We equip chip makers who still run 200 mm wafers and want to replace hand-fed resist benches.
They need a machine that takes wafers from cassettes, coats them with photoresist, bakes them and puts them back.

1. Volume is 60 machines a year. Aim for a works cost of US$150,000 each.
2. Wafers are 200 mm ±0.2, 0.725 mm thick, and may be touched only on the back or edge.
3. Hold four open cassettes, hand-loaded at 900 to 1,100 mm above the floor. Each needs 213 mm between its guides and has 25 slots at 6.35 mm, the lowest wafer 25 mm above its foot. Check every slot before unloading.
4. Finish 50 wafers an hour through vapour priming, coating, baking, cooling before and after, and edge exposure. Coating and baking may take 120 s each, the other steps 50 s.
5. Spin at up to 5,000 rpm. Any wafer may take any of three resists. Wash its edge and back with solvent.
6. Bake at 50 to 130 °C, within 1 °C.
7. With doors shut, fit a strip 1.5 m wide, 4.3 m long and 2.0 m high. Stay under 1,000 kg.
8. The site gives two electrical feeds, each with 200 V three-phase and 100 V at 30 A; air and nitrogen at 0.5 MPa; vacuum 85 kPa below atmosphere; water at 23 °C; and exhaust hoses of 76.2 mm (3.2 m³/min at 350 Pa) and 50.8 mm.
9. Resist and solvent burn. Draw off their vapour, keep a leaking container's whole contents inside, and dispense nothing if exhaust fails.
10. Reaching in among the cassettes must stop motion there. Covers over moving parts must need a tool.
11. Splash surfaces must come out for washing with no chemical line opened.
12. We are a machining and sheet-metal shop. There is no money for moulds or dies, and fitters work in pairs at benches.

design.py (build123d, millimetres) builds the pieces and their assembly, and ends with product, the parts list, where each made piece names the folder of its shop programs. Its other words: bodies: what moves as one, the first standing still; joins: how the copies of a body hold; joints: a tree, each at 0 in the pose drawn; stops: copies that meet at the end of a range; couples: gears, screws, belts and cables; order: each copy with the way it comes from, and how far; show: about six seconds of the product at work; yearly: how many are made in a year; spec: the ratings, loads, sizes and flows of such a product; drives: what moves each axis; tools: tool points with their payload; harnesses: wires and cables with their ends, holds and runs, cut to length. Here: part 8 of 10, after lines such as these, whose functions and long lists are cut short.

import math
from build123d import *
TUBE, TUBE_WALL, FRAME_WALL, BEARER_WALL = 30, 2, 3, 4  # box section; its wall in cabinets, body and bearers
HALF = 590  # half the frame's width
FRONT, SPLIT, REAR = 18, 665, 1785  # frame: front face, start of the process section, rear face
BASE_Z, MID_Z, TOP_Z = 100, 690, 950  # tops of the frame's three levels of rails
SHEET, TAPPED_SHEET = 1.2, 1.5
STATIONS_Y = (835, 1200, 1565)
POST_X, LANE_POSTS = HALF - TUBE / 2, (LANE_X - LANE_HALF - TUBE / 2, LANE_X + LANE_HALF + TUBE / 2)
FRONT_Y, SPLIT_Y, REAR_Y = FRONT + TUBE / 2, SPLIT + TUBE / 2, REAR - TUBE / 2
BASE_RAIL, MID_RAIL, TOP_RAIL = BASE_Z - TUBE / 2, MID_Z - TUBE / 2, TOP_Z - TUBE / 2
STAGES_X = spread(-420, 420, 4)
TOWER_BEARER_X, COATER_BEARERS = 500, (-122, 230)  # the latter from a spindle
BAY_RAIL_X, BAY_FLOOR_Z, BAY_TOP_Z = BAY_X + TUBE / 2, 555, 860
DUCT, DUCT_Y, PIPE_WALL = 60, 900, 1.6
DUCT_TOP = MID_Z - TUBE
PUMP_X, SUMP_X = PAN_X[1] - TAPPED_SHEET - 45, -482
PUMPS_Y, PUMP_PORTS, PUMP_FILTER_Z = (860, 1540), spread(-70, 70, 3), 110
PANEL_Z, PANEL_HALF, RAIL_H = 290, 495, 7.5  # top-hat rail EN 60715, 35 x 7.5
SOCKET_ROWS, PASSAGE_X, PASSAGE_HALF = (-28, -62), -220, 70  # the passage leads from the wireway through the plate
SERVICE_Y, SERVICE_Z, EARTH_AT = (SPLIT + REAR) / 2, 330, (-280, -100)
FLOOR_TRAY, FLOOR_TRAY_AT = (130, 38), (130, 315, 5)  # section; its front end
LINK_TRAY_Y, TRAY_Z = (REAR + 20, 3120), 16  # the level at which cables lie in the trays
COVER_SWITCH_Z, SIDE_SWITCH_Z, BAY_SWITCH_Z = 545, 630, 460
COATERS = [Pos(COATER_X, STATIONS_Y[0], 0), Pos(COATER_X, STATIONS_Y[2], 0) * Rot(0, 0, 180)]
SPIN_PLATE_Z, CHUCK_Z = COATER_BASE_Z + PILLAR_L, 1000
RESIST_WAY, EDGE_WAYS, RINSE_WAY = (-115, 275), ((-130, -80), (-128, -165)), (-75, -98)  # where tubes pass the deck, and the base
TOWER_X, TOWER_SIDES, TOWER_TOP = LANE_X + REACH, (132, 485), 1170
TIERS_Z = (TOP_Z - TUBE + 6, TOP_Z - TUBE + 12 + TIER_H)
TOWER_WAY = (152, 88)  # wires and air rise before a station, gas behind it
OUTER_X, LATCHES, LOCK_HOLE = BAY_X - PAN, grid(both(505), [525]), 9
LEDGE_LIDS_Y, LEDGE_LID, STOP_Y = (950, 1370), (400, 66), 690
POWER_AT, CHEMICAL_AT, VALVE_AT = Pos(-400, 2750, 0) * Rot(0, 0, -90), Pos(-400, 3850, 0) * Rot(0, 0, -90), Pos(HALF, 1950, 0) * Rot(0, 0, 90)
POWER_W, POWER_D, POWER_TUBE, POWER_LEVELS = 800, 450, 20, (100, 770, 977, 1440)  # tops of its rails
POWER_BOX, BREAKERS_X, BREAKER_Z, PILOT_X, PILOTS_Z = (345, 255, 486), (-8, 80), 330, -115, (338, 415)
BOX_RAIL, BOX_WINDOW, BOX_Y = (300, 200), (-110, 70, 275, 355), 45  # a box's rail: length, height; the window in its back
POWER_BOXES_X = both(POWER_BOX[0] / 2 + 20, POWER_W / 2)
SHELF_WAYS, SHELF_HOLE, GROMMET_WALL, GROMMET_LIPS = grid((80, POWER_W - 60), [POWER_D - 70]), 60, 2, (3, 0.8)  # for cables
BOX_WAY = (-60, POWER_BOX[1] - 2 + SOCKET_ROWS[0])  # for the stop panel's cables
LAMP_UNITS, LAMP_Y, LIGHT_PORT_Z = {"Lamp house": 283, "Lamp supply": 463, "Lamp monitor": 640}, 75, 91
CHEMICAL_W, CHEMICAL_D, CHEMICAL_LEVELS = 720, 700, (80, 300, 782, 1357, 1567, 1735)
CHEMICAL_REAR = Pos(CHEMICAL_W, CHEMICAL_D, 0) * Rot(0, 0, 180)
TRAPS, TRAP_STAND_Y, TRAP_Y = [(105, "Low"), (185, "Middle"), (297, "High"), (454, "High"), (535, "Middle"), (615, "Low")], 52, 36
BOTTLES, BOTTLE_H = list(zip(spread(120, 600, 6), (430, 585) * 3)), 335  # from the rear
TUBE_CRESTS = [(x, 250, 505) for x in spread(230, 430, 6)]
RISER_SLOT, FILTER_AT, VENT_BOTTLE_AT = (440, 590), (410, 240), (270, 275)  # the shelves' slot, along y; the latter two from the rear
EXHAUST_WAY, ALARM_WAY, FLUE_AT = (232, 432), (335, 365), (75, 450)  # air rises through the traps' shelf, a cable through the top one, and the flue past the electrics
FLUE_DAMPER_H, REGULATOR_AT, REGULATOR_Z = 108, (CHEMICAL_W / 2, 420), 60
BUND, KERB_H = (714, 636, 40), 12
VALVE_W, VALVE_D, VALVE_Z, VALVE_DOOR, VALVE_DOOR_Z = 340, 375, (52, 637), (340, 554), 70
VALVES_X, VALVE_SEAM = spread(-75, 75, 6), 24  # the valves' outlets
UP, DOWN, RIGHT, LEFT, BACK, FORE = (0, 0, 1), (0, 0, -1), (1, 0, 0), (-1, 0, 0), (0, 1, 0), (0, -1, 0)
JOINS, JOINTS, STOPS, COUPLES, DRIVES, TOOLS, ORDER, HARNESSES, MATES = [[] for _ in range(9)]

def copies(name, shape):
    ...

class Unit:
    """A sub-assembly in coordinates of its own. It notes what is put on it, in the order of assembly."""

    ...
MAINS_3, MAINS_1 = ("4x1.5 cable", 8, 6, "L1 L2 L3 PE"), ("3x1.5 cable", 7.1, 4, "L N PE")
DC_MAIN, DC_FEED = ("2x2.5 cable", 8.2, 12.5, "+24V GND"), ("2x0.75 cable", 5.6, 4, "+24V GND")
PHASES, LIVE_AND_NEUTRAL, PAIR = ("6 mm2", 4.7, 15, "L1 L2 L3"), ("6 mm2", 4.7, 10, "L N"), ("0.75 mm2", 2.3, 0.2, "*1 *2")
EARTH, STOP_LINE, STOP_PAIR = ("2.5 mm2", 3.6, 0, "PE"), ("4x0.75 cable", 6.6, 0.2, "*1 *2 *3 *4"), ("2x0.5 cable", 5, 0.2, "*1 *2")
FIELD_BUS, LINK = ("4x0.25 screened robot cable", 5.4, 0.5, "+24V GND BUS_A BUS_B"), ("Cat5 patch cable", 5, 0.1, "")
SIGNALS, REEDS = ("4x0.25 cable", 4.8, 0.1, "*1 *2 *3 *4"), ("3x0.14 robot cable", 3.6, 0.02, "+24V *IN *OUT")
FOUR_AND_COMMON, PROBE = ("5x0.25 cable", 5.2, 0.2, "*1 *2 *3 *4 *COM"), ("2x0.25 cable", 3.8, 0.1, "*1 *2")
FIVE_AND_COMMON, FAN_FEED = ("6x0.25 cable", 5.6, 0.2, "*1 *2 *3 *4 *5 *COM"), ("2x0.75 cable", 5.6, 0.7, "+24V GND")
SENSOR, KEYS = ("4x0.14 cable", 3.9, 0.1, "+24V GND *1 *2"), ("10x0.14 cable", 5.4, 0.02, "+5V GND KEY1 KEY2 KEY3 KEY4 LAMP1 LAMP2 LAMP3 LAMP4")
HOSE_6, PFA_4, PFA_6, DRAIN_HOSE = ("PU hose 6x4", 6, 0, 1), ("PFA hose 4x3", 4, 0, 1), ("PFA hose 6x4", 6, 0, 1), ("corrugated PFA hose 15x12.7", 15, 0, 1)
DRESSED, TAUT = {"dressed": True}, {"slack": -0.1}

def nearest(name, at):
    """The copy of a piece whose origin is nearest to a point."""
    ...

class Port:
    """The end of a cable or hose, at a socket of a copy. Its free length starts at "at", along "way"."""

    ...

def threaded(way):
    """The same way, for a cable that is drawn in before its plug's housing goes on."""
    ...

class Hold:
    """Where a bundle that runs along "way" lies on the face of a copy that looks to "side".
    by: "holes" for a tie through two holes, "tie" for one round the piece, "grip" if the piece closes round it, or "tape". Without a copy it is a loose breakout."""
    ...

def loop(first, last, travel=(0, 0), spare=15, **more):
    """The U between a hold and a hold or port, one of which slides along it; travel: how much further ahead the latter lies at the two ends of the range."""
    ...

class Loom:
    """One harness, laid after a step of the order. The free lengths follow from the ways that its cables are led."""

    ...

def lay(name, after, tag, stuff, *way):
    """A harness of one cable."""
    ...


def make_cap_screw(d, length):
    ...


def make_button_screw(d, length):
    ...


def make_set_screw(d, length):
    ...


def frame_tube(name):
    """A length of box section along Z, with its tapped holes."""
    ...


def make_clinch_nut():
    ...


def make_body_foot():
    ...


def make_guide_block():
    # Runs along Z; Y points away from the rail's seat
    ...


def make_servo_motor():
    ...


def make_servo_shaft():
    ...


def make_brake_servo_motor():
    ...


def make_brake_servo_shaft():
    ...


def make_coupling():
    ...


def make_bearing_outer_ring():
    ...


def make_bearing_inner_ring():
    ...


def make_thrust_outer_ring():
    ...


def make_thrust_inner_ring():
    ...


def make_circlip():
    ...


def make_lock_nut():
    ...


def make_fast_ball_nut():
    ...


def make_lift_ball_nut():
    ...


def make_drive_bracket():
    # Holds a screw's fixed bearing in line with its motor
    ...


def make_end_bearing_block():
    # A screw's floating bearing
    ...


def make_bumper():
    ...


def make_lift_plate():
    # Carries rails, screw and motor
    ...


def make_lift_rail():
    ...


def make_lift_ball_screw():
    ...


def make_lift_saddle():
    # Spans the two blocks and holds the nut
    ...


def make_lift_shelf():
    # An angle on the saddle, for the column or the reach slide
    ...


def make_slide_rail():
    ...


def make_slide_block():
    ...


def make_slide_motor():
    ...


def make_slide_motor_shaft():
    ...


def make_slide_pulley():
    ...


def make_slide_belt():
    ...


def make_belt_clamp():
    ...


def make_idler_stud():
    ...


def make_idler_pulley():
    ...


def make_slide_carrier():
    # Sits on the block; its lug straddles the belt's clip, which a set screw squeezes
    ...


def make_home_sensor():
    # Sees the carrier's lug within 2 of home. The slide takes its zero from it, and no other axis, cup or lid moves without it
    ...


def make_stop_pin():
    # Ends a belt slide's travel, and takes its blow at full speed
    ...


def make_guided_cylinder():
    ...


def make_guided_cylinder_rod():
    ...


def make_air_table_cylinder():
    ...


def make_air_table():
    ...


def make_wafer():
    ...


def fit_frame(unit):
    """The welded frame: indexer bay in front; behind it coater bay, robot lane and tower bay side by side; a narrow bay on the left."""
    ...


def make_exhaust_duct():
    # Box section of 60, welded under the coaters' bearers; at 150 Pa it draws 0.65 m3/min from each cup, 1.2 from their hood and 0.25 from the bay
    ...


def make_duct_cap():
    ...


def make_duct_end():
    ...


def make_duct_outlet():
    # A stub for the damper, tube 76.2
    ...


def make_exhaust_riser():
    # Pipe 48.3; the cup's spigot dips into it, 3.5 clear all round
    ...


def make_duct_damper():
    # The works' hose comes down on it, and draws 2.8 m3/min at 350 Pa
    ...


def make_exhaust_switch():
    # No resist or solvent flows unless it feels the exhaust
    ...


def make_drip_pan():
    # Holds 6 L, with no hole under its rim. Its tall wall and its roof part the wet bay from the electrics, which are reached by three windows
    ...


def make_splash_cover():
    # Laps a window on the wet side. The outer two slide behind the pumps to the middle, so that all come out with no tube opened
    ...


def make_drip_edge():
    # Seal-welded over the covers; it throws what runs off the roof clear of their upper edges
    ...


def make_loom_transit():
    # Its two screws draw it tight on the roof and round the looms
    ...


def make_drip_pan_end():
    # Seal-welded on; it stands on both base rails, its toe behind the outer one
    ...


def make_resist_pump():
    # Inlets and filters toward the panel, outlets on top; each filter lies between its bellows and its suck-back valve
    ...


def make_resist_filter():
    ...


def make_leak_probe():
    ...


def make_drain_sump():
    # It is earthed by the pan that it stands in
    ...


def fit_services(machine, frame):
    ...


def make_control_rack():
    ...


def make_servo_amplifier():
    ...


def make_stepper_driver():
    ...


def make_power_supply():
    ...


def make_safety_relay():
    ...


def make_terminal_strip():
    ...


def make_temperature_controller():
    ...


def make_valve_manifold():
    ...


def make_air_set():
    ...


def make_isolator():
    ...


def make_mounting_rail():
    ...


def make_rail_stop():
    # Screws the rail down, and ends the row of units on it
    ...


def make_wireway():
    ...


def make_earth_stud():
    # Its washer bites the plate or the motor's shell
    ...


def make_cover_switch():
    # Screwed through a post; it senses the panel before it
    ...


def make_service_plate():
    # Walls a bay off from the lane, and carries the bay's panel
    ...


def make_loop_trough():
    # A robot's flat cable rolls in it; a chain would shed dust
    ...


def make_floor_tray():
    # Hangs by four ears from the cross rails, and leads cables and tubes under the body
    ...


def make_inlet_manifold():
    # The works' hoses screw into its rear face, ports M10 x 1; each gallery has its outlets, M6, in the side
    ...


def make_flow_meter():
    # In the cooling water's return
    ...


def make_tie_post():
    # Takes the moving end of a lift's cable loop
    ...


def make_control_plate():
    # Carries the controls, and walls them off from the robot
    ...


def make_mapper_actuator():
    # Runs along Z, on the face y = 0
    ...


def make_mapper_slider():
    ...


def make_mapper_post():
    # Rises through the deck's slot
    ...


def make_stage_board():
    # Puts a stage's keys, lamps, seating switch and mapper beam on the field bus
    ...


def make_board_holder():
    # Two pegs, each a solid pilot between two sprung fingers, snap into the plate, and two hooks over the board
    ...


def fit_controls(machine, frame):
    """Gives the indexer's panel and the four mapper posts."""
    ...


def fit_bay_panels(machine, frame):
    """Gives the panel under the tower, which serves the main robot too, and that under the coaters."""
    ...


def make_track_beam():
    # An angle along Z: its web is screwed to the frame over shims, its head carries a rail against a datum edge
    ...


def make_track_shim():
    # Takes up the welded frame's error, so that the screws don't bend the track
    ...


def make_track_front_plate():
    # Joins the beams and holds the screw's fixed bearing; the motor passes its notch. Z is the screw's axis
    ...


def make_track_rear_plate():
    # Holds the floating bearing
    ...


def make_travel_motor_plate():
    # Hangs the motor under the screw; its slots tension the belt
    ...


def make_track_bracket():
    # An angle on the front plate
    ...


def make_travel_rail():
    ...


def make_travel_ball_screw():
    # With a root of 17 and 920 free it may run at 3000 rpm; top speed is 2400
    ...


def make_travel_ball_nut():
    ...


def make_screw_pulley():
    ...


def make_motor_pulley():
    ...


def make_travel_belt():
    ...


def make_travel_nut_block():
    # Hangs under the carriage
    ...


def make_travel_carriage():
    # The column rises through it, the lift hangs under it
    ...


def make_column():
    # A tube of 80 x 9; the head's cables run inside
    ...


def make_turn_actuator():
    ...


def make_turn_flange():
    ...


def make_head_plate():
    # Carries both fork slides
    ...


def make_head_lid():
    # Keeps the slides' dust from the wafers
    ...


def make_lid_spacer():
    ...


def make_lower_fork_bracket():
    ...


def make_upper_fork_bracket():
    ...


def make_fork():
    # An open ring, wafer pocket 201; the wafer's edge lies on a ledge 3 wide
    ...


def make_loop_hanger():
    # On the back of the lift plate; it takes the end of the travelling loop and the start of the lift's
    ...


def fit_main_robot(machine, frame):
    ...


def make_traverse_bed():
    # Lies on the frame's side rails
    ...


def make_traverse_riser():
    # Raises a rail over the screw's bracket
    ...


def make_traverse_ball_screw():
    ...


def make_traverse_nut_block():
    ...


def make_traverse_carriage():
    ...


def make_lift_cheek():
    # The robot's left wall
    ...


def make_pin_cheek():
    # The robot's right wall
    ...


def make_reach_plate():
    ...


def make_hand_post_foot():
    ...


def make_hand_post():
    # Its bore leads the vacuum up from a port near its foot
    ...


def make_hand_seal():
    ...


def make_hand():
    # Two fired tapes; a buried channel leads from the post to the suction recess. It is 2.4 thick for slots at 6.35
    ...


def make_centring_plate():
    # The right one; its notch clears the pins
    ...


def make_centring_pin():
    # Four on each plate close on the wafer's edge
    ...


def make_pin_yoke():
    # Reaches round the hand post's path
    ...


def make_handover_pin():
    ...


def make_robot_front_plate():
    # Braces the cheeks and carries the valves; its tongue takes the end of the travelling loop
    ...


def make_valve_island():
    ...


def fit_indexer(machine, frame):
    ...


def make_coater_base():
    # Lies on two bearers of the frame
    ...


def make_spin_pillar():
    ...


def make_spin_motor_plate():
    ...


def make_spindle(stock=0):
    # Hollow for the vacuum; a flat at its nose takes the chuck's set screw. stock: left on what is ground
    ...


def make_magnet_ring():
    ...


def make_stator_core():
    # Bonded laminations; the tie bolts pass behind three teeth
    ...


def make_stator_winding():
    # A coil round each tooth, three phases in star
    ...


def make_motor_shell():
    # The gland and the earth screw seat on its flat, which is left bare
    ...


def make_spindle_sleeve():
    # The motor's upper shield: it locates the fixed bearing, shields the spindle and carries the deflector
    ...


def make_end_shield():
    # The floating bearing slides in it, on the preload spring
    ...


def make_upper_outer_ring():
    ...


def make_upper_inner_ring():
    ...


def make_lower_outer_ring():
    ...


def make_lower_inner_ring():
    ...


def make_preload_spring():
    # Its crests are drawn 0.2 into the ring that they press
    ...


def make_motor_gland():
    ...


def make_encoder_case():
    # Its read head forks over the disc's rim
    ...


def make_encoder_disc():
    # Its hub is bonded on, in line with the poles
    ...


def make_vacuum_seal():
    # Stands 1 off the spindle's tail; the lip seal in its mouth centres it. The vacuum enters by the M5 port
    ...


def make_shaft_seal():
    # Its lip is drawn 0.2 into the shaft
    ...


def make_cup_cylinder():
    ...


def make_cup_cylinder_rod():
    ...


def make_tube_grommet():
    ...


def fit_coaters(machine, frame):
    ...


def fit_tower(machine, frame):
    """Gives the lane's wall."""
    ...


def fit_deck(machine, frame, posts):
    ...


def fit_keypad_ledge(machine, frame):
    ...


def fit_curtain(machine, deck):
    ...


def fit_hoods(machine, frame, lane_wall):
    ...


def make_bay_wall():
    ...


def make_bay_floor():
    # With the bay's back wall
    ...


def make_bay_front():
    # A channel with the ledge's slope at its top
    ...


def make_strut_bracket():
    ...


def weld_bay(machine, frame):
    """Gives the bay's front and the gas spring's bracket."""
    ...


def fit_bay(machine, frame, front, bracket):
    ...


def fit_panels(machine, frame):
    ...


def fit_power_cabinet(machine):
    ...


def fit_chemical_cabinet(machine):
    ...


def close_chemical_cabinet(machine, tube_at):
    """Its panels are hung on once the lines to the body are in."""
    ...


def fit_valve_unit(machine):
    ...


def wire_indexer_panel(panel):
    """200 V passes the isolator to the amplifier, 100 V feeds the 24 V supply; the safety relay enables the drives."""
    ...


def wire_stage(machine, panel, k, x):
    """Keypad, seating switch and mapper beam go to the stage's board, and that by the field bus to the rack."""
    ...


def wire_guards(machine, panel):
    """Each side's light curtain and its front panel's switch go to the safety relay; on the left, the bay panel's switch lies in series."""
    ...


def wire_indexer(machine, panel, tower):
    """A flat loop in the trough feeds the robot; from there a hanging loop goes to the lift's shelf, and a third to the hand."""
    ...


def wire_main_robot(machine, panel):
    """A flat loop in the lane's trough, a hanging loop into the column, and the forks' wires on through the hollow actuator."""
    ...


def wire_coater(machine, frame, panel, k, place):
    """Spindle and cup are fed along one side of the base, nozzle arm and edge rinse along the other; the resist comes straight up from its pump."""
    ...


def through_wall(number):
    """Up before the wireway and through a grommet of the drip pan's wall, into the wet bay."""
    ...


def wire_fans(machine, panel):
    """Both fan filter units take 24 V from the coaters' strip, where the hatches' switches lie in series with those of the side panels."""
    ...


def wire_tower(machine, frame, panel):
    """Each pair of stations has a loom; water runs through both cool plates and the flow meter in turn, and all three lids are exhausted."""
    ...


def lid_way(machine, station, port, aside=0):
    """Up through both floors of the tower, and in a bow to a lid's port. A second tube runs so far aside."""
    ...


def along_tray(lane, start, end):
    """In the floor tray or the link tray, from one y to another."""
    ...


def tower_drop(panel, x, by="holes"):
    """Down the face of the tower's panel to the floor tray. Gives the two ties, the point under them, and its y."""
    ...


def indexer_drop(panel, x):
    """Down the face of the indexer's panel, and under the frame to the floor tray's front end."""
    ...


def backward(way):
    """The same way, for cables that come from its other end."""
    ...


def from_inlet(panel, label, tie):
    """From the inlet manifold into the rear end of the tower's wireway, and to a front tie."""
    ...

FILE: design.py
def wire_trunks(machine, frame, indexer, tower, coater):
    """The tower's panel shares out 200 V, air and vacuum; 24 V, data and the stop signals come from the indexer's."""
    strip, relay, rack, amplifier, driver, after = "Terminal strip", "Safety relay", "Control rack", "Servo amplifier", "Stepper driver", indexer.last
    tower.link("P10", MAINS_3, ("Isolator", "load"), (strip, "group 3"))
    tower.link("P11", MAINS_3, (strip, "group 4"), (amplifier, "mains"))
    tower.link("D3", LINK, (driver, "link 1"), ("Temperature controller", "link"))
    tower.link("A0", HOSE_6, ("Air set", "outlet 1"), ("Valve manifold", "air"))
    for k, panel in enumerate((tower, coater), 4):
        panel.link(f"P{k + 8}", DC_FEED, (strip, "group 7"), (driver, "supply"))
        panel.link(f"D{k}", LINK, (amplifier, "link 2"), (driver, "link 2"))
        panel.link(f"K{k}", SIGNALS, (amplifier, "onward"), (driver, "stop"))
    bends = [tower.unit.point((EARTH_AT[0] - 40, y, z)) for y, z in ((SOCKET_ROWS[1], 60), (-85, 60), (-85, -70), (-5, EARTH_AT[1]))]
    lay("frame earth", after, "PE", EARTH, tower.port(strip, "group 2"), *bends, Port("Earth stud-1", "ring"))
    for label, load in (("air 1", ("Air set", "inlet")), ("vacuum 1", ("Valve manifold", "vacuum"))):
        end = tower.port(*load)
        lay("from the inlet", after, label, HOSE_6, Port("Inlet manifold-1", label), *tower.lane((PANEL_HALF + 23, -45), end), end)
    def coater_drop(rise, z):
        rail = frame(machine, (0, REAR_Y, BASE_RAIL))
        face, side = ((REAR - TUBE, z), FORE) if z < BASE_Z else ((REAR_Y - 4, z), UP)
        return [coater.passage_tie(rise), coater.back_tie(90 + rise), *[Hold(machine, (x, *face), RIGHT, rail, side, "tape") for x in (-150, -20)]]
    with Loom("indexer to tower", after) as loom:
        (there, y), here = tower_drop(tower, 400), indexer_drop(indexer, 520)
        way = [*here[1:], *along_tray(30, 340, y - 90), *backward(there)[:-1]]
        for tag, stuff, source, load in (("P14", MAINS_3, ("Isolator", "line"), (strip, "group 5")), ("P15", DC_FEED, (strip, "group 8"), (strip, "group 8")), ("D6", LINK, (rack, "link 2"), (amplifier, "link 1")),
                                         ("B6", FIELD_BUS, (rack, "bus 6"), ("Valve manifold", "bus")), ("K6", SIGNALS, (relay, "stop 2"), (amplifier, "stop")), ("L7", SIGNALS, (relay, "cover 3"), (strip, "group 10"))):
            loom.lay(tag, stuff, *indexer.toward(*source, here[0]), *way, *tower.toward(*load, there[0])[::-1])
    with Loom("indexer to coaters", after) as loom:
        there, here = coater_drop(-18, BASE_RAIL), indexer_drop(indexer, 560)
        way = [*here[1:], *along_tray(5, 340, 1620), (70, 1740, 60), *backward(there)[:-1]]
        for tag, stuff, source, load in (("P16", DC_FEED, (strip, "group 9"), (strip, "group 8")), ("D7", LINK, (rack, "link 3"), (amplifier, "link 1")), ("B7", FIELD_BUS, (rack, "bus 7"), ("Valve manifold 1", "bus")),
                                         ("B8", FIELD_BUS, (rack, "bus 8"), ("Valve manifold 2", "bus")), ("K7", SIGNALS, (relay, "stop 3"), (amplifier, "stop")), ("L8", SIGNALS, (relay, "cover 4"), (strip, "group 10"))):
            loom.lay(tag, stuff, *indexer.toward(*source, here[0]), *way, *coater.through(*load, there[0])[::-1])
    with Loom("tower to coaters", after) as loom:
        there, (here, y) = coater_drop(18, BASE_Z), tower_drop(tower, 480)
        way = [here[1], (140, y + 5, 52), (50, y + 10, 70), *backward(there)[:-1]]
        loom.lay("P17", MAINS_3, *tower.toward(strip, "group 6", here[0]), *way, *coater.through(amplifier, "mains", there[0])[::-1])
        for k in (1, 2):
            loom.lay("", HOSE_6, *tower.toward("Air set", f"outlet {k + 1}", here[0]), *way, *coater.through(f"Valve manifold {k}", "air", there[0])[::-1])
            loom.lay("", HOSE_6, *from_inlet(tower, f"vacuum {k + 1}", here[0]), *way, *coater.through(f"Valve manifold {k}", "vacuum", there[0])[::-1])
    for panel, x in ((tower, POST_X), (coater, BAY_RAIL_X)):
        for k, y in enumerate((SPLIT_Y, REAR_Y), 11):
            switch, start = Port(nearest("Cover switch", (x, y, SIDE_SWITCH_Z)), "lead"), panel.port(strip, f"group {k}")
            end, before = math.copysign(PANEL_HALF + 3, (panel.unit.place.inverse() * Pos(switch.at)).position.X), switch.at + 30 * switch.way
            tie, level = panel.top_tie(end), DUCT_TOP - DUCT - 10
            lay("side cover switch", after, f"L{k + 2 * (x < 0)}", SENSOR, start, *panel.lane(start, (end + math.copysign(8, end), -10)), tie, DRESSED,
                panel.unit.point((end, -2, level - SERVICE_Z)), (before.X, tie.at.Y, level), before, switch)
    switch = Port("Exhaust switch-1", "lead")
    lay("duct suction", after, "G7", PROBE, *coater.toward("Valve manifold 2", "flow", coater.top_tie(-480)), DRESSED, coater.unit.point((-480, -2, switch.at.Z - SERVICE_Z)), switch.at + 30 * switch.way, switch)
    start = coater.port("Valve manifold 1", "reeds 3")
    lay("sump level", "@pump tray", "G5", REEDS, *threaded([start]), start.at + Vector(-34, 0, 45), *through_wall(1), (SUMP_X + 15, STATIONS_Y[1] - 25, 380), Port("Drain sump-1", "level"))


def wire_power_box(cabinet, k, hand):
    """The works' 200 V and 100 V land on groups 1 and 3. Each passes its breaker; the 200 V also the contactor, whose coil hangs on the stop circuit."""
    box, after = cabinet.at(Pos(POWER_BOXES_X[k - 1], BOX_Y, POWER_LEVELS[0] + 2)), f"@{('left', 'right')[k - 1]} power box"
    group, contactor = lambda n: Port(f"Power terminals-{k}", f"group {n}"), lambda label: Port(f"Contactor-{k}", label)
    low, high = (nearest("Breaker", box.point((x, 0, BREAKER_Z))) for x in sorted(hand * x for x in BREAKERS_X))
    lamps = [Port(nearest("Pilot lamp", box.point((hand * PILOT_X, 0, z))), "terminals") for z in PILOTS_Z]
    inside = lambda p: (box.place.inverse() * Pos(p)).position
    links = [("200 V in", PHASES, group(2), Port(high, "line")), ("200 V switched", PHASES, contactor("load"), group(12)), ("100 V in", LIVE_AND_NEUTRAL, group(4), Port(low, "line")),
             ("100 V out", LIVE_AND_NEUTRAL, Port(low, "load"), group(6)), ("100 V lamp", PAIR, group(8), lamps[0]), ("200 V out", PHASES, Port(high, "load"), contactor("line")),
             ("200 V lamp", PAIR, group(14), lamps[1]), ("coil", PAIR, group(10), contactor("coil"))]
    for n, (name, stuff, a, b) in enumerate(links):
        p, q = (inside(end.at + end.way * (35 + 5 * n if end.way.Z else 16)) for end in (a, b))
        last = [q + Vector(0, 0, 30), q] if b is lamps[0] else [q]  # over the breakers' rail
        lay(name, f"Breaker-{2 * k}", f"Q{k}{n + 1}", stuff, a, *map(box.point, [p, (p.X, 90 + 10 * n, p.Z), (q.X, 90 + 10 * n, last[0].Z), *last]), b)
    for n, name, aside in ((5, "Stop button", -3), (7, "Key switch", 3)):
        start, end = group(n), Port(nearest(name, box.point((0, 0, POWER_BOX[2]))), "terminals")
        p, q, top = inside(start.at), inside(end.at), POWER_BOX[2] + 2.5
        rising = [(p.X, p.Y, top - 130), (BOX_WAY[0] + aside, p.Y, top - 50), (BOX_WAY[0] + aside, p.Y, top + 35), (p.X, 150, top)]
        lay(name.lower(), after, f"K{k}{n}", STOP_PAIR, start, DRESSED, *map(box.point, rising), Hold(box, (p.X, 130, POWER_BOX[2]), FORE, f"Power box back-{k}", UP, "tape"),
            DRESSED, *map(box.point, [(p.X, 100, top), (q.X, 40, top), (q.X, 40, q.Z)]), end)


def tray_tie(machine, lane, y):
    x, _, z = FLOOR_TRAY_AT
    return Hold(machine, (x + lane, y, z), FORE, "Link tray-1", UP, "tape") if y > REAR + 70 else Hold(machine, (x + lane, y, z + TAPPED_SHEET), FORE, "Floor tray-1", UP, "tape")


def power_drop(cabinet, x, slant):
    """Down the power cabinet's back, and out under its floor."""
    entry = POWER_D - 75
    return [Hold(cabinet, (x, POWER_D, 270), DOWN, "Power cabinet shell-1", FORE, "tape"), *map(cabinet.point, [(x, entry, 150), (x, entry, 60), (x + slant, POWER_D + 30, 60)])]


def to_the_body(machine, cabinet, x, lane):
    """From the power cabinet along the link tray, to a tie in the floor tray."""
    return [*power_drop(cabinet, x, 30), *along_tray(lane, cabinet.point((x + 130, 0, 0))[1], REAR + 150), tray_tie(machine, lane, REAR + 10)]


def up_the_tower(machine, frame, lane, y):
    """From the floor tray under the tower's bay, and up its outer side."""
    rising = [Hold(machine, (HALF - TUBE, y, z), UP, frame(machine, (POST_X, y, z)), LEFT, "tape") for z in (BASE_RAIL, MID_RAIL)]
    return [*along_tray(lane, REAR - 90, y + 220), (FLOOR_TRAY_AT[0] + lane, y, 58), (300, y, 58), (460, y, 20), (HALF - TUBE - 3, y, 20), *rising]


def wire_power_cabinet(machine, frame, indexer, tower, coater):
    """The left box feeds drives and controls, the right one heaters and lamp. Stop buttons, keys and the safety relay lie in series with both coils."""
    cabinet, closed, after = machine.at(POWER_AT), "@right power box", "Link tray-1"
    for k, hand in enumerate((1, -1), 1):
        wire_power_box(cabinet, k, hand)
    def outlet(k, n):
        port = Port(f"Power terminals-{k}", f"group {n}", after=closed)
        return [port, port.at + Vector(cabinet.way((0, 45, 80)))]
    on_back = lambda x, z, way: Hold(cabinet, (x, POWER_D, z), way, "Power cabinet shell-1", FORE, "tape", after=closed)
    house, supply, monitor = (f"{name}-1" for name in LAMP_UNITS)
    left_way, right_way = (cabinet.point((*spot, POWER_LEVELS[2])) for spot in SHELF_WAYS)
    lay("box link", closed, "K9", STOP_LINE, *outlet(1, 13), Hold(cabinet, (POWER_W / 2, POWER_D, 480), RIGHT, "Power cabinet shell-1", FORE, "tape"), *outlet(2, 13)[::-1])
    lay("lamp mains", closed, "W4", MAINS_1, *outlet(2, 9), on_back(700, 620, UP), on_back(700, 760, UP), right_way, Port(supply, "mains"))
    lay("monitor mains", closed, "W6", MAINS_1, *loop(Port(supply, "outlet"), Port(monitor, "mains")))
    lay("lamp", closed, "W7", ("3x1.5 cable", 7.1, 6.5, "*+ *- PE"), *loop(Port(supply, "lamp"), Port(house, "lamp")))
    lay("shutter", closed, "C5", SIGNALS, Port(monitor, "shutter"), cabinet.point((450, 390, POWER_LEVELS[2] + 250)), Port(house, "shutter"))
    with Loom("cabinet to tower", after) as loom:
        there, y = tower_drop(tower, 380, "tape")
        way = [*to_the_body(machine, cabinet, 305, 20), *along_tray(20, y + 130, y + 90), *backward(there)[:-1]]
        loom.lay("W1", MAINS_3, *outlet(1, 11), *way, *tower.toward("Isolator", "line", there[0])[::-1])
        loom.lay("W2", MAINS_3, *outlet(2, 11), *way, *tower.toward("Temperature controller", "mains", there[0])[::-1])
    with Loom("cabinet to indexer", after) as loom:
        there = indexer_drop(indexer, 600)
        way = [*to_the_body(machine, cabinet, 340, -52), *along_tray(-52, REAR - 90, 420), (FLOOR_TRAY_AT[0] - 20, 320, TRAY_Z), *backward(there)[:-1]]
        loom.lay("W3", MAINS_1, *outlet(1, 9), *way, *indexer.toward("Terminal strip", "group 2", there[0])[::-1])
        loom.lay("K8", STOP_LINE, *outlet(1, 15), *way, *indexer.toward("Safety relay", "stop 4", there[0])[::-1])
        loom.lay("D8", LINK, Port(monitor, "link"), right_way, on_back(740, 760, DOWN), on_back(740, 620, DOWN), *way, *indexer.toward("Control rack", "link 4", there[0])[::-1])
    station, (u, v) = machine.at(Pos(TOWER_X, STATIONS_Y[0], TIERS_Z[0])), TOWER_WAY
    guide, sheath = Port(house, "guide"), {"cover": "conduit 10"}
    lay("light guide", "@thermal tower", "U1", ("quartz fibre bundle", 4, 0, ""), guide, sheath, guide.at + Vector(cabinet.way((-60, -52, -18))),
        Hold(cabinet, (125, 45, POWER_LEVELS[2] + 2), (-0.8, 0.6, 0), "Power cabinet shelf-1", UP, "tape"), sheath,
        Hold(cabinet, (80, 190, POWER_LEVELS[2] + 2), BACK, "Power cabinet shelf-1", UP, "tape"), sheath, cabinet.point((80, 325, POWER_LEVELS[2] + 32)), left_way, on_back(100, 760, DOWN), sheath,
        *to_the_body(machine, cabinet, 275, 54), *up_the_tower(machine, frame, 54, STATIONS_Y[0] + v), station.point((u, v, 0)), Port("Exposure lens-1", "guide"))
    button, (notch, y) = Port(nearest("Stop button", (OUTER_X, STOP_Y, BAY_TOP_Z)), "terminals"), (SERVICE_Y - x for x in (180, 480))
    level, rail = DUCT_TOP - DUCT - 10, frame(machine, (-POST_X, y, MID_RAIL))
    ties = [Hold(machine, (-HALF, along, MID_RAIL), FORE, rail, LEFT, "tape") for along in (notch - 60, y + 60)]
    lay("ledge stop", "@coater deck", "K10", STOP_PAIR, *coater.toward("Terminal strip", "group 9", coater.top_tie(180)), DRESSED, coater.unit.point((180, -2.5, level - SERVICE_Z)), *[(-HALF - 2.5, notch, z) for z in (level, MID_RAIL)],
        ties[0], DRESSED, ties[1], DRESSED, *[(-HALF - 2.5, y, z) for z in (MID_RAIL, MID_Z + 30)], (button.at.X + 15, y, button.at.Z - 40), button.at + button.way * 30, button)


def riser(machine, lane):
    """Ties on the chemical cabinet's side rails, under the sequencer's, the traps' and the canisters' shelves; then the way into the link tray."""
    cabinet, x = machine.at(CHEMICAL_AT), CHEMICAL_W - TUBE
    y = FLOOR_TRAY_AT[0] + lane - CHEMICAL_AT.position.X
    ties = [Hold(cabinet, (x, y, z - TUBE / 2), DOWN, nearest("Chemical cabinet side rail", cabinet.point((x, 0, z))), LEFT, "tape") for z in CHEMICAL_LEVELS[3:0:-1]]
    return ties, along_tray(lane, cabinet.point((x - 7, 0, 0))[1], LINK_TRAY_Y[1] - 200)


def over(tie):
    """Where a tube or cable turns down to a riser's tie."""
    return tie.at + Vector(0, 30, 85)


def probe_from(detector, tie):
    port = Port(detector, "probe")
    return [port, {"slack": 8}, port.at + Vector(-45, -45, 0), over(tie)]


def valve_window(machine, x):
    """A tie under the rinse valves, and the way out through the valve unit's back."""
    unit = machine.at(VALVE_AT)
    return [Hold(unit, (x, VALVE_D - TAPPED_SHEET, 215), DOWN, "Valve unit back-1", FORE, "tape"), unit.point((x, VALVE_D + 10, 110))]


def pipe_coater(machine, frame, k, lane):
    """Three resists go from their traps to the coater's pump, and solvent from the valves to its edge rinse, back rinse and nozzle bath."""
    coater, bay, y = machine.at(COATERS[k - 1]), machine.at(CHEMICAL_AT * CHEMICAL_REAR * Pos(0, 0, CHEMICAL_LEVELS[2] + 2)), PUMPS_Y[k - 1]
    (ties, tray), edge, outlet = riser(machine, lane), EDGE_WAYS[k - 1], lambda use: Port("Solvent valves-1", f"{use} {k}")
    on_rail = lambda x, z, way, side: Hold(machine, (x, y, z), way, frame(machine, (x, y, z)), side, "tape")
    trunk = [tray_tie(machine, lane, REAR + 150), *along_tray(lane, y + 330, y + 260), tray_tie(machine, lane, y + 190), (45, y + 45, 60),
             on_rail(LANE_POSTS[0], BASE_Z - TUBE, LEFT, DOWN), (45 - HALF, y, 25), on_rail(-HALF, BASE_RAIL, UP, LEFT)]
    with Loom(f"chemicals {k}", "@valve unit") as loom:
        gathered = [Hold(bay, (330, 165, 0), LEFT, "Trap shelf-1", UP, "tape"), bay.point((95, 180, BUND[2] + 25))] if k == 2 else [over(ties[1])]
        for n in (1, 2, 3):
            trap = Port(f"Trap tank-{3 * k - 3 + n}", "outlet")
            loom.lay("", PFA_6, trap, trap.at + Vector(bay.way((-20, 45, 0))), *gathered, *ties[1:], *tray, *trunk, Port(f"Resist pump-{k}", f"inlet {n}"))
        spot, solvent = (RINSE_WAY[0], COATER_BEARERS[0] + TUBE / 2, MID_RAIL), [*valve_window(machine, VALVE_W / 2 + VALVES_X[3 * k - 2]), *trunk]
        rising = [(spot[0], spot[1] + 5, 580)] if k == 1 else [(60, -75, 540), (-22, -95, 574), (spot[0] + 8, spot[1] + 4, 612)]  # the second's pass between duct and roof
        rinse = [*solvent, (30 - HALF, (y + coater.point(spot)[1]) / 2, 390), *map(coater.point, rising), Hold(coater, spot, UP, frame(coater, spot), BACK, after="@pump tray")]
        needle, bath, post = Port(f"Rinse needle-{k}", "tail"), Port(f"Nozzle bath-{k}", "feed"), (TUBE - HALF, STATIONS_Y[1] + (-30, 90)[k - 1], MID_RAIL)
        loom.lay("", PFA_4, outlet("edge"), *rinse, *map(coater.point, [(*edge, TOP_Z - 60), (*edge, TOP_Z)]), (Vector(coater.point((*edge, needle.at.Z - 36))) + needle.at) / 2 + 25 * needle.way, needle)
        loom.lay("", PFA_4, outlet("bath"), *solvent, (20 - HALF, (y + post[1]) / 2, 400), Hold(machine, post, UP, frame(machine, post), RIGHT, "tape"),
                 *[(-490, 1165, 840), (-345, 1045, 872)] * (k == 1), bath)
        loom.lay("", PFA_6, outlet("back"), *rinse, coater.point((-8, -108, SPIN_PLATE_Z - 14)),
                 Hold(coater, (0, -62, SPIN_PLATE_Z + 10), BACK, f"Spin motor plate-{k}", UP, "tape", after=f"@spindle {k}"), coater.point((0, -31, SPIN_PLATE_Z + 40)),
                 Port(f"Back rinse nozzle-{k}", "tail", after=f"@spindle {k}"))
        if k == 2:
            loom.lay("G14", PROBE, *probe_from("Leak detector-4", ties[0]), *ties, *tray, *trunk, (15 - HALF, y - 25, 172), (50 - HALF, y - 110, 130), Port("Leak probe-1", "lead"))

def wire_chemical_cabinet(machine, frame):
    """Nitrogen presses solvent from one canister through the filter to the rinse valves, and bubbles through the primer in the other. The sequencer opens the valves, and shuts them on a leak."""
    cabinet, power, after, last = machine.at(CHEMICAL_AT), machine.at(POWER_AT), "Solvent canister-2", "@valve unit"
    _, low, middle, high, top, _ = (z + 2 for z in CHEMICAL_LEVELS)
    bay = cabinet.at(CHEMICAL_REAR * Pos(0, 0, middle))
    sequencer, gas, valves = (lambda label, name=name: Port(f"{name}-1", label) for name in ("Sequencer", "Nitrogen regulator", "Solvent valves"))
    for k, crest in enumerate(TUBE_CRESTS, 1):
        lay("bottle to trap", after, f"N1{k}", PFA_6, Port(nearest("Resist bottle", bay.point((*BOTTLES[k - 1], 0))), "dip"), bay.point(crest), Port(f"Trap tank-{k}", "inlet"))
        vent, x = Port(f"Vent valve-{k}", "vent"), TRAPS[k - 1][0]
        lay("vent", after, f"N2{k}", PFA_4, vent, bay.point(((x + VENT_BOTTLE_AT[0]) / 2 - 15, 175, vent.at.Z - middle)), Port("Vent bottle-1", f"vent {k}"))
    for k, (outlet, inlet) in enumerate((("primer", "dip"), ("solvent", "gas")), 1):
        end = Port(f"Solvent canister-{k}", inlet)
        lay("nitrogen", after, f"N3{k}", HOSE_6, gas(outlet), end.at + Vector(160, 0, -40), end.at + Vector(55, 0, 50), end)
    lay("solvent to filter", after, "N33", PFA_6, Port("Solvent canister-2", "dip"), *map(cabinet.point, [(455, 240, middle - 50), (280, 395, middle - 60), (*EXHAUST_WAY, middle), (285, 375, middle + 220)]), Port("Solvent filter-1", "inlet"))
    lay("sequencer mains", after, "W8", MAINS_1, Port("Cabinet breaker-1", "load"), *[Hold(cabinet, (x, 205, high), RIGHT, "Sequencer shelf-1", UP) for x in (190, 305)], sequencer("mains"))
    for k, name in enumerate(("Leak detector-4", "Leak alarm-1", "Leak detector-3", "Leak detector-2", "Leak detector-1"), 1):
        lay("leak signal", after, f"C1{k}", STOP_LINE, sequencer(f"leak {k}"), Hold(cabinet, (352 + 28 * k, 280, high), BACK, "Sequencer shelf-1", UP), Port(name, "supply"))
    lay("flue suction", after, "G8", STOP_PAIR, sequencer("exhaust"), Hold(cabinet, (290, 320, high), BACK, "Sequencer shelf-1", UP), Port("Exhaust switch-2", "lead"))
    lay("flow alarm", after, "C6", STOP_LINE, sequencer("flow"), cabinet.point((*ALARM_WAY, top)), cabinet.point((420, 300, top + 70)), Port("Flow alarm unit-1", "supply"))
    with Loom("power to chemical cabinet", last) as loom:
        (ties, tray), source = riser(machine, -52), Port("Power terminals-2", "group 15", after="@right power box")
        way = [over(ties[0]), *ties, *tray, tray_tie(machine, -52, 2480), *backward(power_drop(power, 500, -70))]
        loom.lay("W5", MAINS_1, Port("Cabinet breaker-1", "line"), Hold(cabinet, (300, 420, high), RIGHT, "Sequencer shelf-1", UP), *way, source.at + Vector(45, 0, 80), source)
        loom.lay("D9", LINK, sequencer("link"), *way, *[Hold(power, (765, POWER_D, z), UP, "Power cabinet shell-1", FORE, "tape", after="@right power box") for z in (620, 760)],
                 power.point((*SHELF_WAYS[1], POWER_LEVELS[2])), Port("Lamp monitor-1", "onward"))
    with Loom("cabinet to valve unit", last) as loom:
        (ties, tray), unit = riser(machine, 15), machine.at(VALVE_AT)
        window = backward(valve_window(machine, 265))
        way = [ties[2], *tray, tray_tie(machine, 15, 2400), *window]
        loom.lay("", PFA_6, Port("Solvent filter-1", "outlet"), bay.point((330, 240, 440)), bay.point((90, 190, 260)), ties[1], *way, *map(unit.point, [(170, 325, 275), (45, 335, 290), (25, 350, 330)]), valves("inlet"))
        loom.lay("", HOSE_6, gas("pilot"), cabinet.point((520, 490, low + 130 + REGULATOR_Z)), *way, unit.point((305, 350, 325)), valves("pilot"))
        loom.lay("C8", FIVE_AND_COMMON, sequencer("valves"), over(ties[0]), *ties[:2], *way, unit.point((298, 350, 310)), valves("coils"))
        loom.lay("C7", FOUR_AND_COMMON, Port("Flow alarm unit-1", "switches"), *map(cabinet.point, [(655, 440, top + 45), (665, 530, top - 20)]), *ties[:2], *way, unit.point((300, 364, 318)), valves("switches"))
        loom.lay("C9", PROBE, sequencer("gas"), over(ties[0]), *ties[:2], gas("coil"))
        loom.lay("G11", PROBE, *probe_from("Leak detector-1", ties[0]), ties[0], cabinet.point((696, 345, middle + 95)), Port("Leak probe-3", "lead"))
        loom.lay("G12", PROBE, *probe_from("Leak detector-2", ties[0]), *ties[:2], cabinet.point((696, 345, low + 95)), Port("Leak probe-2", "lead"))
        loom.lay("G13", PROBE, *probe_from("Leak detector-3", ties[0]), *ties[:2], *way, *map(unit.point, [(262, 335, 250), (250, 270, 110)]), Port("Leak probe-4", "lead"))
    with Loom("primer", "@thermal tower") as loom:
        (ties, tray), station = riser(machine, 42), machine.at(Pos(TOWER_X, STATIONS_Y[0], TIERS_Z[0]) * Pos(*TOWER_WAY, 0))
        way = [ties[2], *tray, tray_tie(machine, 42, REAR + 10), *up_the_tower(machine, frame, 42, station.point((0, 30, 0))[1])]
        source = Port("Solvent canister-1", "gas")
        loom.lay("", PFA_6, source, source.at + Vector(55, -30, 50), cabinet.point((560, 520, low + 220)), *way, *lid_way(machine, 0, Port("Primer lid-1", "gas")))
        loom.lay("G15", PROBE, *probe_from("Leak alarm-1", ties[0]), *ties[:2], *way, *map(station.point, [(0, 5, -5), (0, 40, 22)]), Port("Leak probe-5", "lead"))


# ================================================================ The machine, in its order of assembly

machine = Unit("machine")
frame = fit_frame(machine)
tower_panel, coater_panel = fit_bay_panels(machine, frame)
fit_services(machine, frame)
bay = weld_bay(machine, frame)
indexer_panel, mapper_posts = fit_controls(machine, frame)
fit_main_robot(machine, frame)
fit_indexer(machine, frame)
fit_coaters(machine, frame)
fit_power_cabinet(machine)
chemical_frame = fit_chemical_cabinet(machine)
fit_valve_unit(machine)
lane_wall = fit_tower(machine, frame)
deck = fit_deck(machine, frame, mapper_posts)
fit_keypad_ledge(machine, frame)
fit_hoods(machine, frame, lane_wall)
fit_curtain(machine, deck)
fit_panels(machine, frame)
fit_bay(machine, frame, *bay)
close_chemical_cabinet(machine, chemical_frame)
ORDER.extend(machine.steps)
wire_indexer_panel(indexer_panel)
for number, middle in enumerate(STAGES_X, 1):
    wire_stage(machine, indexer_panel, number, middle)
wire_guards(machine, indexer_panel)
wire_indexer(machine, indexer_panel, tower_panel)
wire_main_robot(machine, tower_panel)
for number, coater in enumerate(COATERS, 1):
    wire_coater(machine, frame, coater_panel, number, coater)
wire_fans(machine, coater_panel)
wire_tower(machine, frame, tower_panel)
wire_trunks(machine, frame, indexer_panel, tower_panel, coater_panel)
wire_power_cabinet(machine, frame, indexer_panel, tower_panel, coater_panel)
wire_chemical_cabinet(machine, frame)
for number, tray_lane in enumerate((-33, -12), 1):
    pipe_coater(machine, frame, number, tray_lane)


# ================================================================ Frame tubes, each cut to the length that its frame lists

def make_front_post():
    return frame_tube("Front post")


def make_post():
    return frame_tube("Post")


def make_lane_post():
    return frame_tube("Lane post")


def make_rear_lane_post():
    return frame_tube("Rear lane post")


def make_cross_rail():
    return frame_tube("Cross rail")


def make_long_bearer():
    return frame_tube("Long bearer")


def make_indexer_rail():
    return frame_tube("Indexer rail")


def make_long_rail():
    return frame_tube("Long rail")


def make_lane_rail():
    return frame_tube("Lane rail")


def make_long_top_rail():
    return frame_tube("Long top rail")


def make_coater_bearer():
    return frame_tube("Coater bearer")


def make_tower_front_rail():
    return frame_tube("Tower front rail")


def make_deck_bearer():
    return frame_tube("Deck bearer")


def make_bay_front_post():
    return frame_tube("Bay front post")


def make_bay_post():
    return frame_tube("Bay post")


def make_bay_stub():
    return frame_tube("Bay stub")


def make_bay_sill():
    return frame_tube("Bay sill")


def make_bay_base_rail():
    return frame_tube("Bay base rail")


def make_bay_top_rail():
    return frame_tube("Bay top rail")


def make_front_curtain_post():
    return frame_tube("Front curtain post")


def make_rear_curtain_post():
    return frame_tube("Rear curtain post")


def make_curtain_bar():
    return frame_tube("Curtain bar")


def make_power_cabinet_post():
    return frame_tube("Power cabinet post")


def make_power_cabinet_rail():
    return frame_tube("Power cabinet rail")


def make_power_cabinet_side_rail():
    return frame_tube("Power cabinet side rail")


def make_power_cabinet_mullion():
    return frame_tube("Power cabinet mullion")


def make_chemical_cabinet_post():
    return frame_tube("Chemical cabinet post")


def make_chemical_cabinet_rail():
    return frame_tube("Chemical cabinet rail")


def make_chemical_cabinet_side_rail():
    return frame_tube("Chemical cabinet side rail")


if __name__ == "__main__":
    assembly = Compound(children=[
        *copies("Front post", make_front_post()),  # Front post
        *copies("Cross rail", make_cross_rail()),  # Cross rail
        *copies("Indexer rail", make_indexer_rail()),  # Indexer rail
        *copies("Post", make_post()),  # Post
        *copies("Long rail", make_long_rail()),  # Long rail
        *copies("Bay stub", make_bay_stub()),  # Bay stub
        *copies("Bay front post", make_bay_front_post()),  # Bay front post
        *copies("Bay post", make_bay_post()),  # Bay post
        *copies("Bay sill", make_bay_sill()),  # Bay sill
        *copies("Bay base rail", make_bay_base_rail()),  # Bay base rail
        *copies("Lane post", make_lane_post()),  # Lane post
        *copies("Rear lane post", make_rear_lane_post()),  # Rear lane post
        *copies("Lane rail", make_lane_rail()),  # Lane rail
        *copies("Coater bearer", make_coater_bearer()),  # Coater bearer
        *copies("Tower front rail", make_tower_front_rail()),  # Tower front rail
        *copies("Bay top rail", make_bay_top_rail()),  # Bay top rail
        *copies("Long bearer", make_long_bearer()),  # Long bearer
        *copies("Long top rail", make_long_top_rail()),  # Long top rail
        *copies("Deck bearer", make_deck_bearer()),  # Deck bearer
        *copies("Body foot", make_body_foot()),  # Body foot
        *copies("Service plate", make_service_plate()),  # Service plate
        *copies("Mounting rail", make_mounting_rail()),  # Mounting rail
        *copies("Button screw M4x6", make_button_screw(4, 6)),  # Button screw M4x6
        *copies("Wireway", make_wireway()),  # Wireway
        *copies("Rail stop", make_rail_stop()),  # Rail stop
        *copies("Isolator", make_isolator()),  # Isolator
        *copies("Temperature controller", make_temperature_controller()),  # Temperature controller
        *copies("Terminal strip", make_terminal_strip()),  # Terminal strip
        *copies("Valve manifold", make_valve_manifold()),  # Valve manifold
        *copies("Air set", make_air_set()),  # Air set
        *copies("Stepper driver", make_stepper_driver()),  # Stepper driver
        *copies("Servo amplifier", make_servo_amplifier()),  # Servo amplifier
        *copies("Floor tray", make_floor_tray()),  # Floor tray
        *copies("Loop trough", make_loop_trough()),  # Loop trough
        *copies("Earth stud", make_earth_stud()),  # Earth stud
        *copies("Inlet manifold", make_inlet_manifold()),  # Inlet manifold
        *copies("Cap screw M4x30", make_cap_screw(4, 30)),  # Cap screw M4x30
        *copies("Flow meter", make_flow_meter()),  # Flow meter
        *copies("Exhaust duct", make_exhaust_duct()),  # Exhaust duct
        *copies("Duct cap", make_duct_cap()),  # Duct cap
        *copies("Duct end", make_duct_end()),  # Duct end
        *copies("Duct outlet", make_duct_outlet()),  # Duct outlet
        *copies("Exhaust riser", make_exhaust_riser()),  # Exhaust riser
        *copies("Drip pan", make_drip_pan()),  # Drip pan
        *copies("Drip pan end", make_drip_pan_end()),  # Drip pan end
        *copies("Exhaust switch", make_exhaust_switch()),  # Exhaust switch
        *copies("Duct damper", make_duct_damper()),  # Duct damper
        *copies("Drip edge", make_drip_edge()),  # Drip edge
        *copies("Clinch nut", make_clinch_nut()),  # Clinch nut
        *copies("Loom transit", make_loom_transit()),  # Loom transit
        *copies("Resist filter", make_resist_filter()),  # Resist filter
        *copies("Splash cover", make_splash_cover()),  # Splash cover
        *copies("Tube grommet", make_tube_grommet()),  # Tube grommet
        *copies("Resist pump", make_resist_pump()),  # Resist pump
        *copies("Button screw M4x8", make_button_screw(4, 8)),  # Button screw M4x8
        *copies("Drain sump", make_drain_sump()),  # Drain sump
        *copies("Leak probe", make_leak_probe()),  # Leak probe
        *copies("Bay wall", make_bay_wall()),  # Bay wall
        *copies("Bay floor", make_bay_floor()),  # Bay floor
        *copies("Strut bracket", make_strut_bracket()),  # Strut bracket
        *copies("Bay front", make_bay_front()),  # Bay front
        *copies("Control plate", make_control_plate()),  # Control plate
        *copies("Mapper actuator", make_mapper_actuator()),  # Mapper actuator
        *copies("Mapper slider", make_mapper_slider()),  # Mapper slider
        *copies("Mapper post", make_mapper_post()),  # Mapper post
        *copies("Cap screw M4x45", make_cap_screw(4, 45)),  # Cap screw M4x45
        *copies("Board holder", make_board_holder()),  # Board holder
        *copies("Stage board", make_stage_board()),  # Stage board
        *copies("Cover switch", make_cover_switch()),  # Cover switch
        *copies("Power supply", make_power_supply()),  # Power supply
        *copies("Safety relay", make_safety_relay()),  # Safety relay
        *copies("Control rack", make_control_rack()),  # Control rack
        *copies("Track front plate", make_track_front_plate()),  # Track front plate
        *copies("Bumper", make_bumper()),  # Bumper
        *copies("Track beam", make_track_beam()),  # Track beam
        *copies("Travel rail", make_travel_rail()),  # Travel rail
        *copies("Guide block", make_guide_block()),  # Guide block
        *copies("Cap screw M4x20", make_cap_screw(4, 20)),  # Cap screw M4x20
        *copies("Thrust outer ring", make_thrust_outer_ring()),  # Thrust outer ring
        *copies("Thrust inner ring", make_thrust_inner_ring()),  # Thrust inner ring
        *copies("Circlip", make_circlip()),  # Circlip
        *copies("Travel ball screw", make_travel_ball_screw()),  # Travel ball screw
        *copies("Travel ball nut", make_travel_ball_nut()),  # Travel ball nut
        *copies("Travel nut block", make_travel_nut_block()),  # Travel nut block
        *copies("Cap screw M4x16", make_cap_screw(4, 16)),  # Cap screw M4x16
        *copies("Lock nut", make_lock_nut()),  # Lock nut
        *copies("Track rear plate", make_track_rear_plate()),  # Track rear plate
        *copies("Bearing outer ring", make_bearing_outer_ring()),  # Bearing outer ring
        *copies("Bearing inner ring", make_bearing_inner_ring()),  # Bearing inner ring
        *copies("Cap screw M5x16", make_cap_screw(5, 16)),  # Cap screw M5x16
        *copies("Travel motor plate", make_travel_motor_plate()),  # Travel motor plate
        *copies("Servo motor", make_servo_motor()),  # Servo motor
        *copies("Servo shaft", make_servo_shaft()),  # Servo shaft
        *copies("Motor pulley", make_motor_pulley()),  # Motor pulley
        *copies("Screw pulley", make_screw_pulley()),  # Screw pulley
        *copies("Travel belt", make_travel_belt()),  # Travel belt
        *copies("Track bracket", make_track_bracket()),  # Track bracket
        *copies("Travel carriage", make_travel_carriage()),  # Travel carriage
        *copies("Lift plate", make_lift_plate()),  # Lift plate
        *copies("Lift rail", make_lift_rail()),  # Lift rail
        *copies("Drive bracket", make_drive_bracket()),  # Drive bracket
        *copies("Cap screw M5x20", make_cap_screw(5, 20)),  # Cap screw M5x20
        *copies("Lift ball screw", make_lift_ball_screw()),  # Lift ball screw
        *copies("Lift ball nut", make_lift_ball_nut()),  # Lift ball nut
        *copies("Lift saddle", make_lift_saddle()),  # Lift saddle
        *copies("End bearing block", make_end_bearing_block()),  # End bearing block
        *copies("Coupling", make_coupling()),  # Coupling
        *copies("Brake servo motor", make_brake_servo_motor()),  # Brake servo motor
        *copies("Brake servo shaft", make_brake_servo_shaft()),  # Brake servo shaft
        *copies("Lift shelf", make_lift_shelf()),  # Lift shelf
        *copies("Column", make_column()),  # Column
        *copies("Turn actuator", make_turn_actuator()),  # Turn actuator
        *copies("Turn flange", make_turn_flange()),  # Turn flange
        *copies("Tie post", make_tie_post()),  # Tie post
        *copies("Loop hanger", make_loop_hanger()),  # Loop hanger
        *copies("Head plate", make_head_plate()),  # Head plate
        *copies("Slide rail", make_slide_rail()),  # Slide rail
        *copies("Slide block", make_slide_block()),  # Slide block
        *copies("Cap screw M3x10", make_cap_screw(3, 10)),  # Cap screw M3x10
        *copies("Slide motor", make_slide_motor()),  # Slide motor
        *copies("Slide motor shaft", make_slide_motor_shaft()),  # Slide motor shaft
        *copies("Button screw M3x12", make_button_screw(3, 12)),  # Button screw M3x12
        *copies("Slide pulley", make_slide_pulley()),  # Slide pulley
        *copies("Slide belt", make_slide_belt()),  # Slide belt
        *copies("Belt clamp", make_belt_clamp()),  # Belt clamp
        *copies("Idler stud", make_idler_stud()),  # Idler stud
        *copies("Idler pulley", make_idler_pulley()),  # Idler pulley
        *copies("Home sensor", make_home_sensor()),  # Home sensor
        *copies("Slide carrier", make_slide_carrier()),  # Slide carrier
        *copies("Button screw M3x6", make_button_screw(3, 6)),  # Button screw M3x6
        *copies("Set screw M4x8", make_set_screw(4, 8)),  # Set screw M4x8
        *copies("Stop pin", make_stop_pin()),  # Stop pin
        *copies("Lower fork bracket", make_lower_fork_bracket()),  # Lower fork bracket
        *copies("Button screw M3x8", make_button_screw(3, 8)),  # Button screw M3x8
        *copies("Upper fork bracket", make_upper_fork_bracket()),  # Upper fork bracket
        *copies("Lid spacer", make_lid_spacer()),  # Lid spacer
        *copies("Head lid", make_head_lid()),  # Head lid
        *copies("Fork", make_fork()),  # Fork
        *copies("Wafer", make_wafer()),  # Wafer
        *copies("Track shim", make_track_shim()),  # Track shim
        *copies("Cap screw M6x16", make_cap_screw(6, 16)),  # Cap screw M6x16
        *copies("Traverse bed", make_traverse_bed()),  # Traverse bed
        *copies("Traverse ball screw", make_traverse_ball_screw()),  # Traverse ball screw
        *copies("Fast ball nut", make_fast_ball_nut()),  # Fast ball nut
        *copies("Traverse nut block", make_traverse_nut_block()),  # Traverse nut block
        *copies("Traverse riser", make_traverse_riser()),  # Traverse riser
        *copies("Cap screw M4x60", make_cap_screw(4, 60)),  # Cap screw M4x60
        *copies("Traverse carriage", make_traverse_carriage()),  # Traverse carriage
        *copies("Lift cheek", make_lift_cheek()),  # Lift cheek
        *copies("Pin cheek", make_pin_cheek()),  # Pin cheek
        *copies("Reach plate", make_reach_plate()),  # Reach plate
        *copies("Hand post", make_hand_post()),  # Hand post
        *copies("Hand post foot", make_hand_post_foot()),  # Hand post foot
        *copies("Guided cylinder", make_guided_cylinder()),  # Guided cylinder
        *copies("Guided cylinder rod", make_guided_cylinder_rod()),  # Guided cylinder rod
        *copies("Pin yoke", make_pin_yoke()),  # Pin yoke
        *copies("Button screw M4x12", make_button_screw(4, 12)),  # Button screw M4x12
        *copies("Handover pin", make_handover_pin()),  # Handover pin
        *copies("Air table cylinder", make_air_table_cylinder()),  # Air table cylinder
        *copies("Air table", make_air_table()),  # Air table
        *copies("Centring plate", make_centring_plate()),  # Centring plate
        *copies("Centring pin", make_centring_pin()),  # Centring pin
        *copies("Hand seal", make_hand_seal()),  # Hand seal
        *copies("Hand", make_hand()),  # Hand
        *copies("Robot front plate", make_robot_front_plate()),  # Robot front plate
        *copies("Valve island", make_valve_island()),  # Valve island
        *copies("Coater base", make_coater_base()),  # Coater base
        *copies("Spin pillar", make_spin_pillar()),  # Spin pillar
        *copies("Spindle sleeve", make_spindle_sleeve()),  # Spindle sleeve
        *copies("Upper outer ring", make_upper_outer_ring()),  # Upper outer ring
        *copies("Upper inner ring", make_upper_inner_ring()),  # Upper inner ring
        *copies("Spindle", make_spindle()),  # Spindle
        *copies("Magnet ring", make_magnet_ring()),  # Magnet ring
        *copies("Lower outer ring", make_lower_outer_ring()),  # Lower outer ring
        *copies("Lower inner ring", make_lower_inner_ring()),  # Lower inner ring
        *copies("Stator core", make_stator_core()),  # Stator core
        *copies("Stator winding", make_stator_winding()),  # Stator winding
        *copies("Motor shell", make_motor_shell()),  # Motor shell
        *copies("Motor gland", make_motor_gland()),  # Motor gland
        *copies("End shield", make_end_shield()),  # End shield
        *copies("Preload spring", make_preload_spring()),  # Preload spring
        *copies("Spin motor plate", make_spin_motor_plate()),  # Spin motor plate
        *copies("Cap screw M4x100", make_cap_screw(4, 100)),  # Cap screw M4x100
        *copies("Encoder case", make_encoder_case()),  # Encoder case
        *copies("Encoder disc", make_encoder_disc()),  # Encoder disc
        *copies("Vacuum seal", make_vacuum_seal()),  # Vacuum seal
        *copies("Shaft seal", make_shaft_seal()),  # Shaft seal
        *copies("Cup cylinder", make_cup_cylinder()),  # Cup cylinder
        *copies("Cup cylinder rod", make_cup_cylinder_rod()),  # Cup cylinder rod
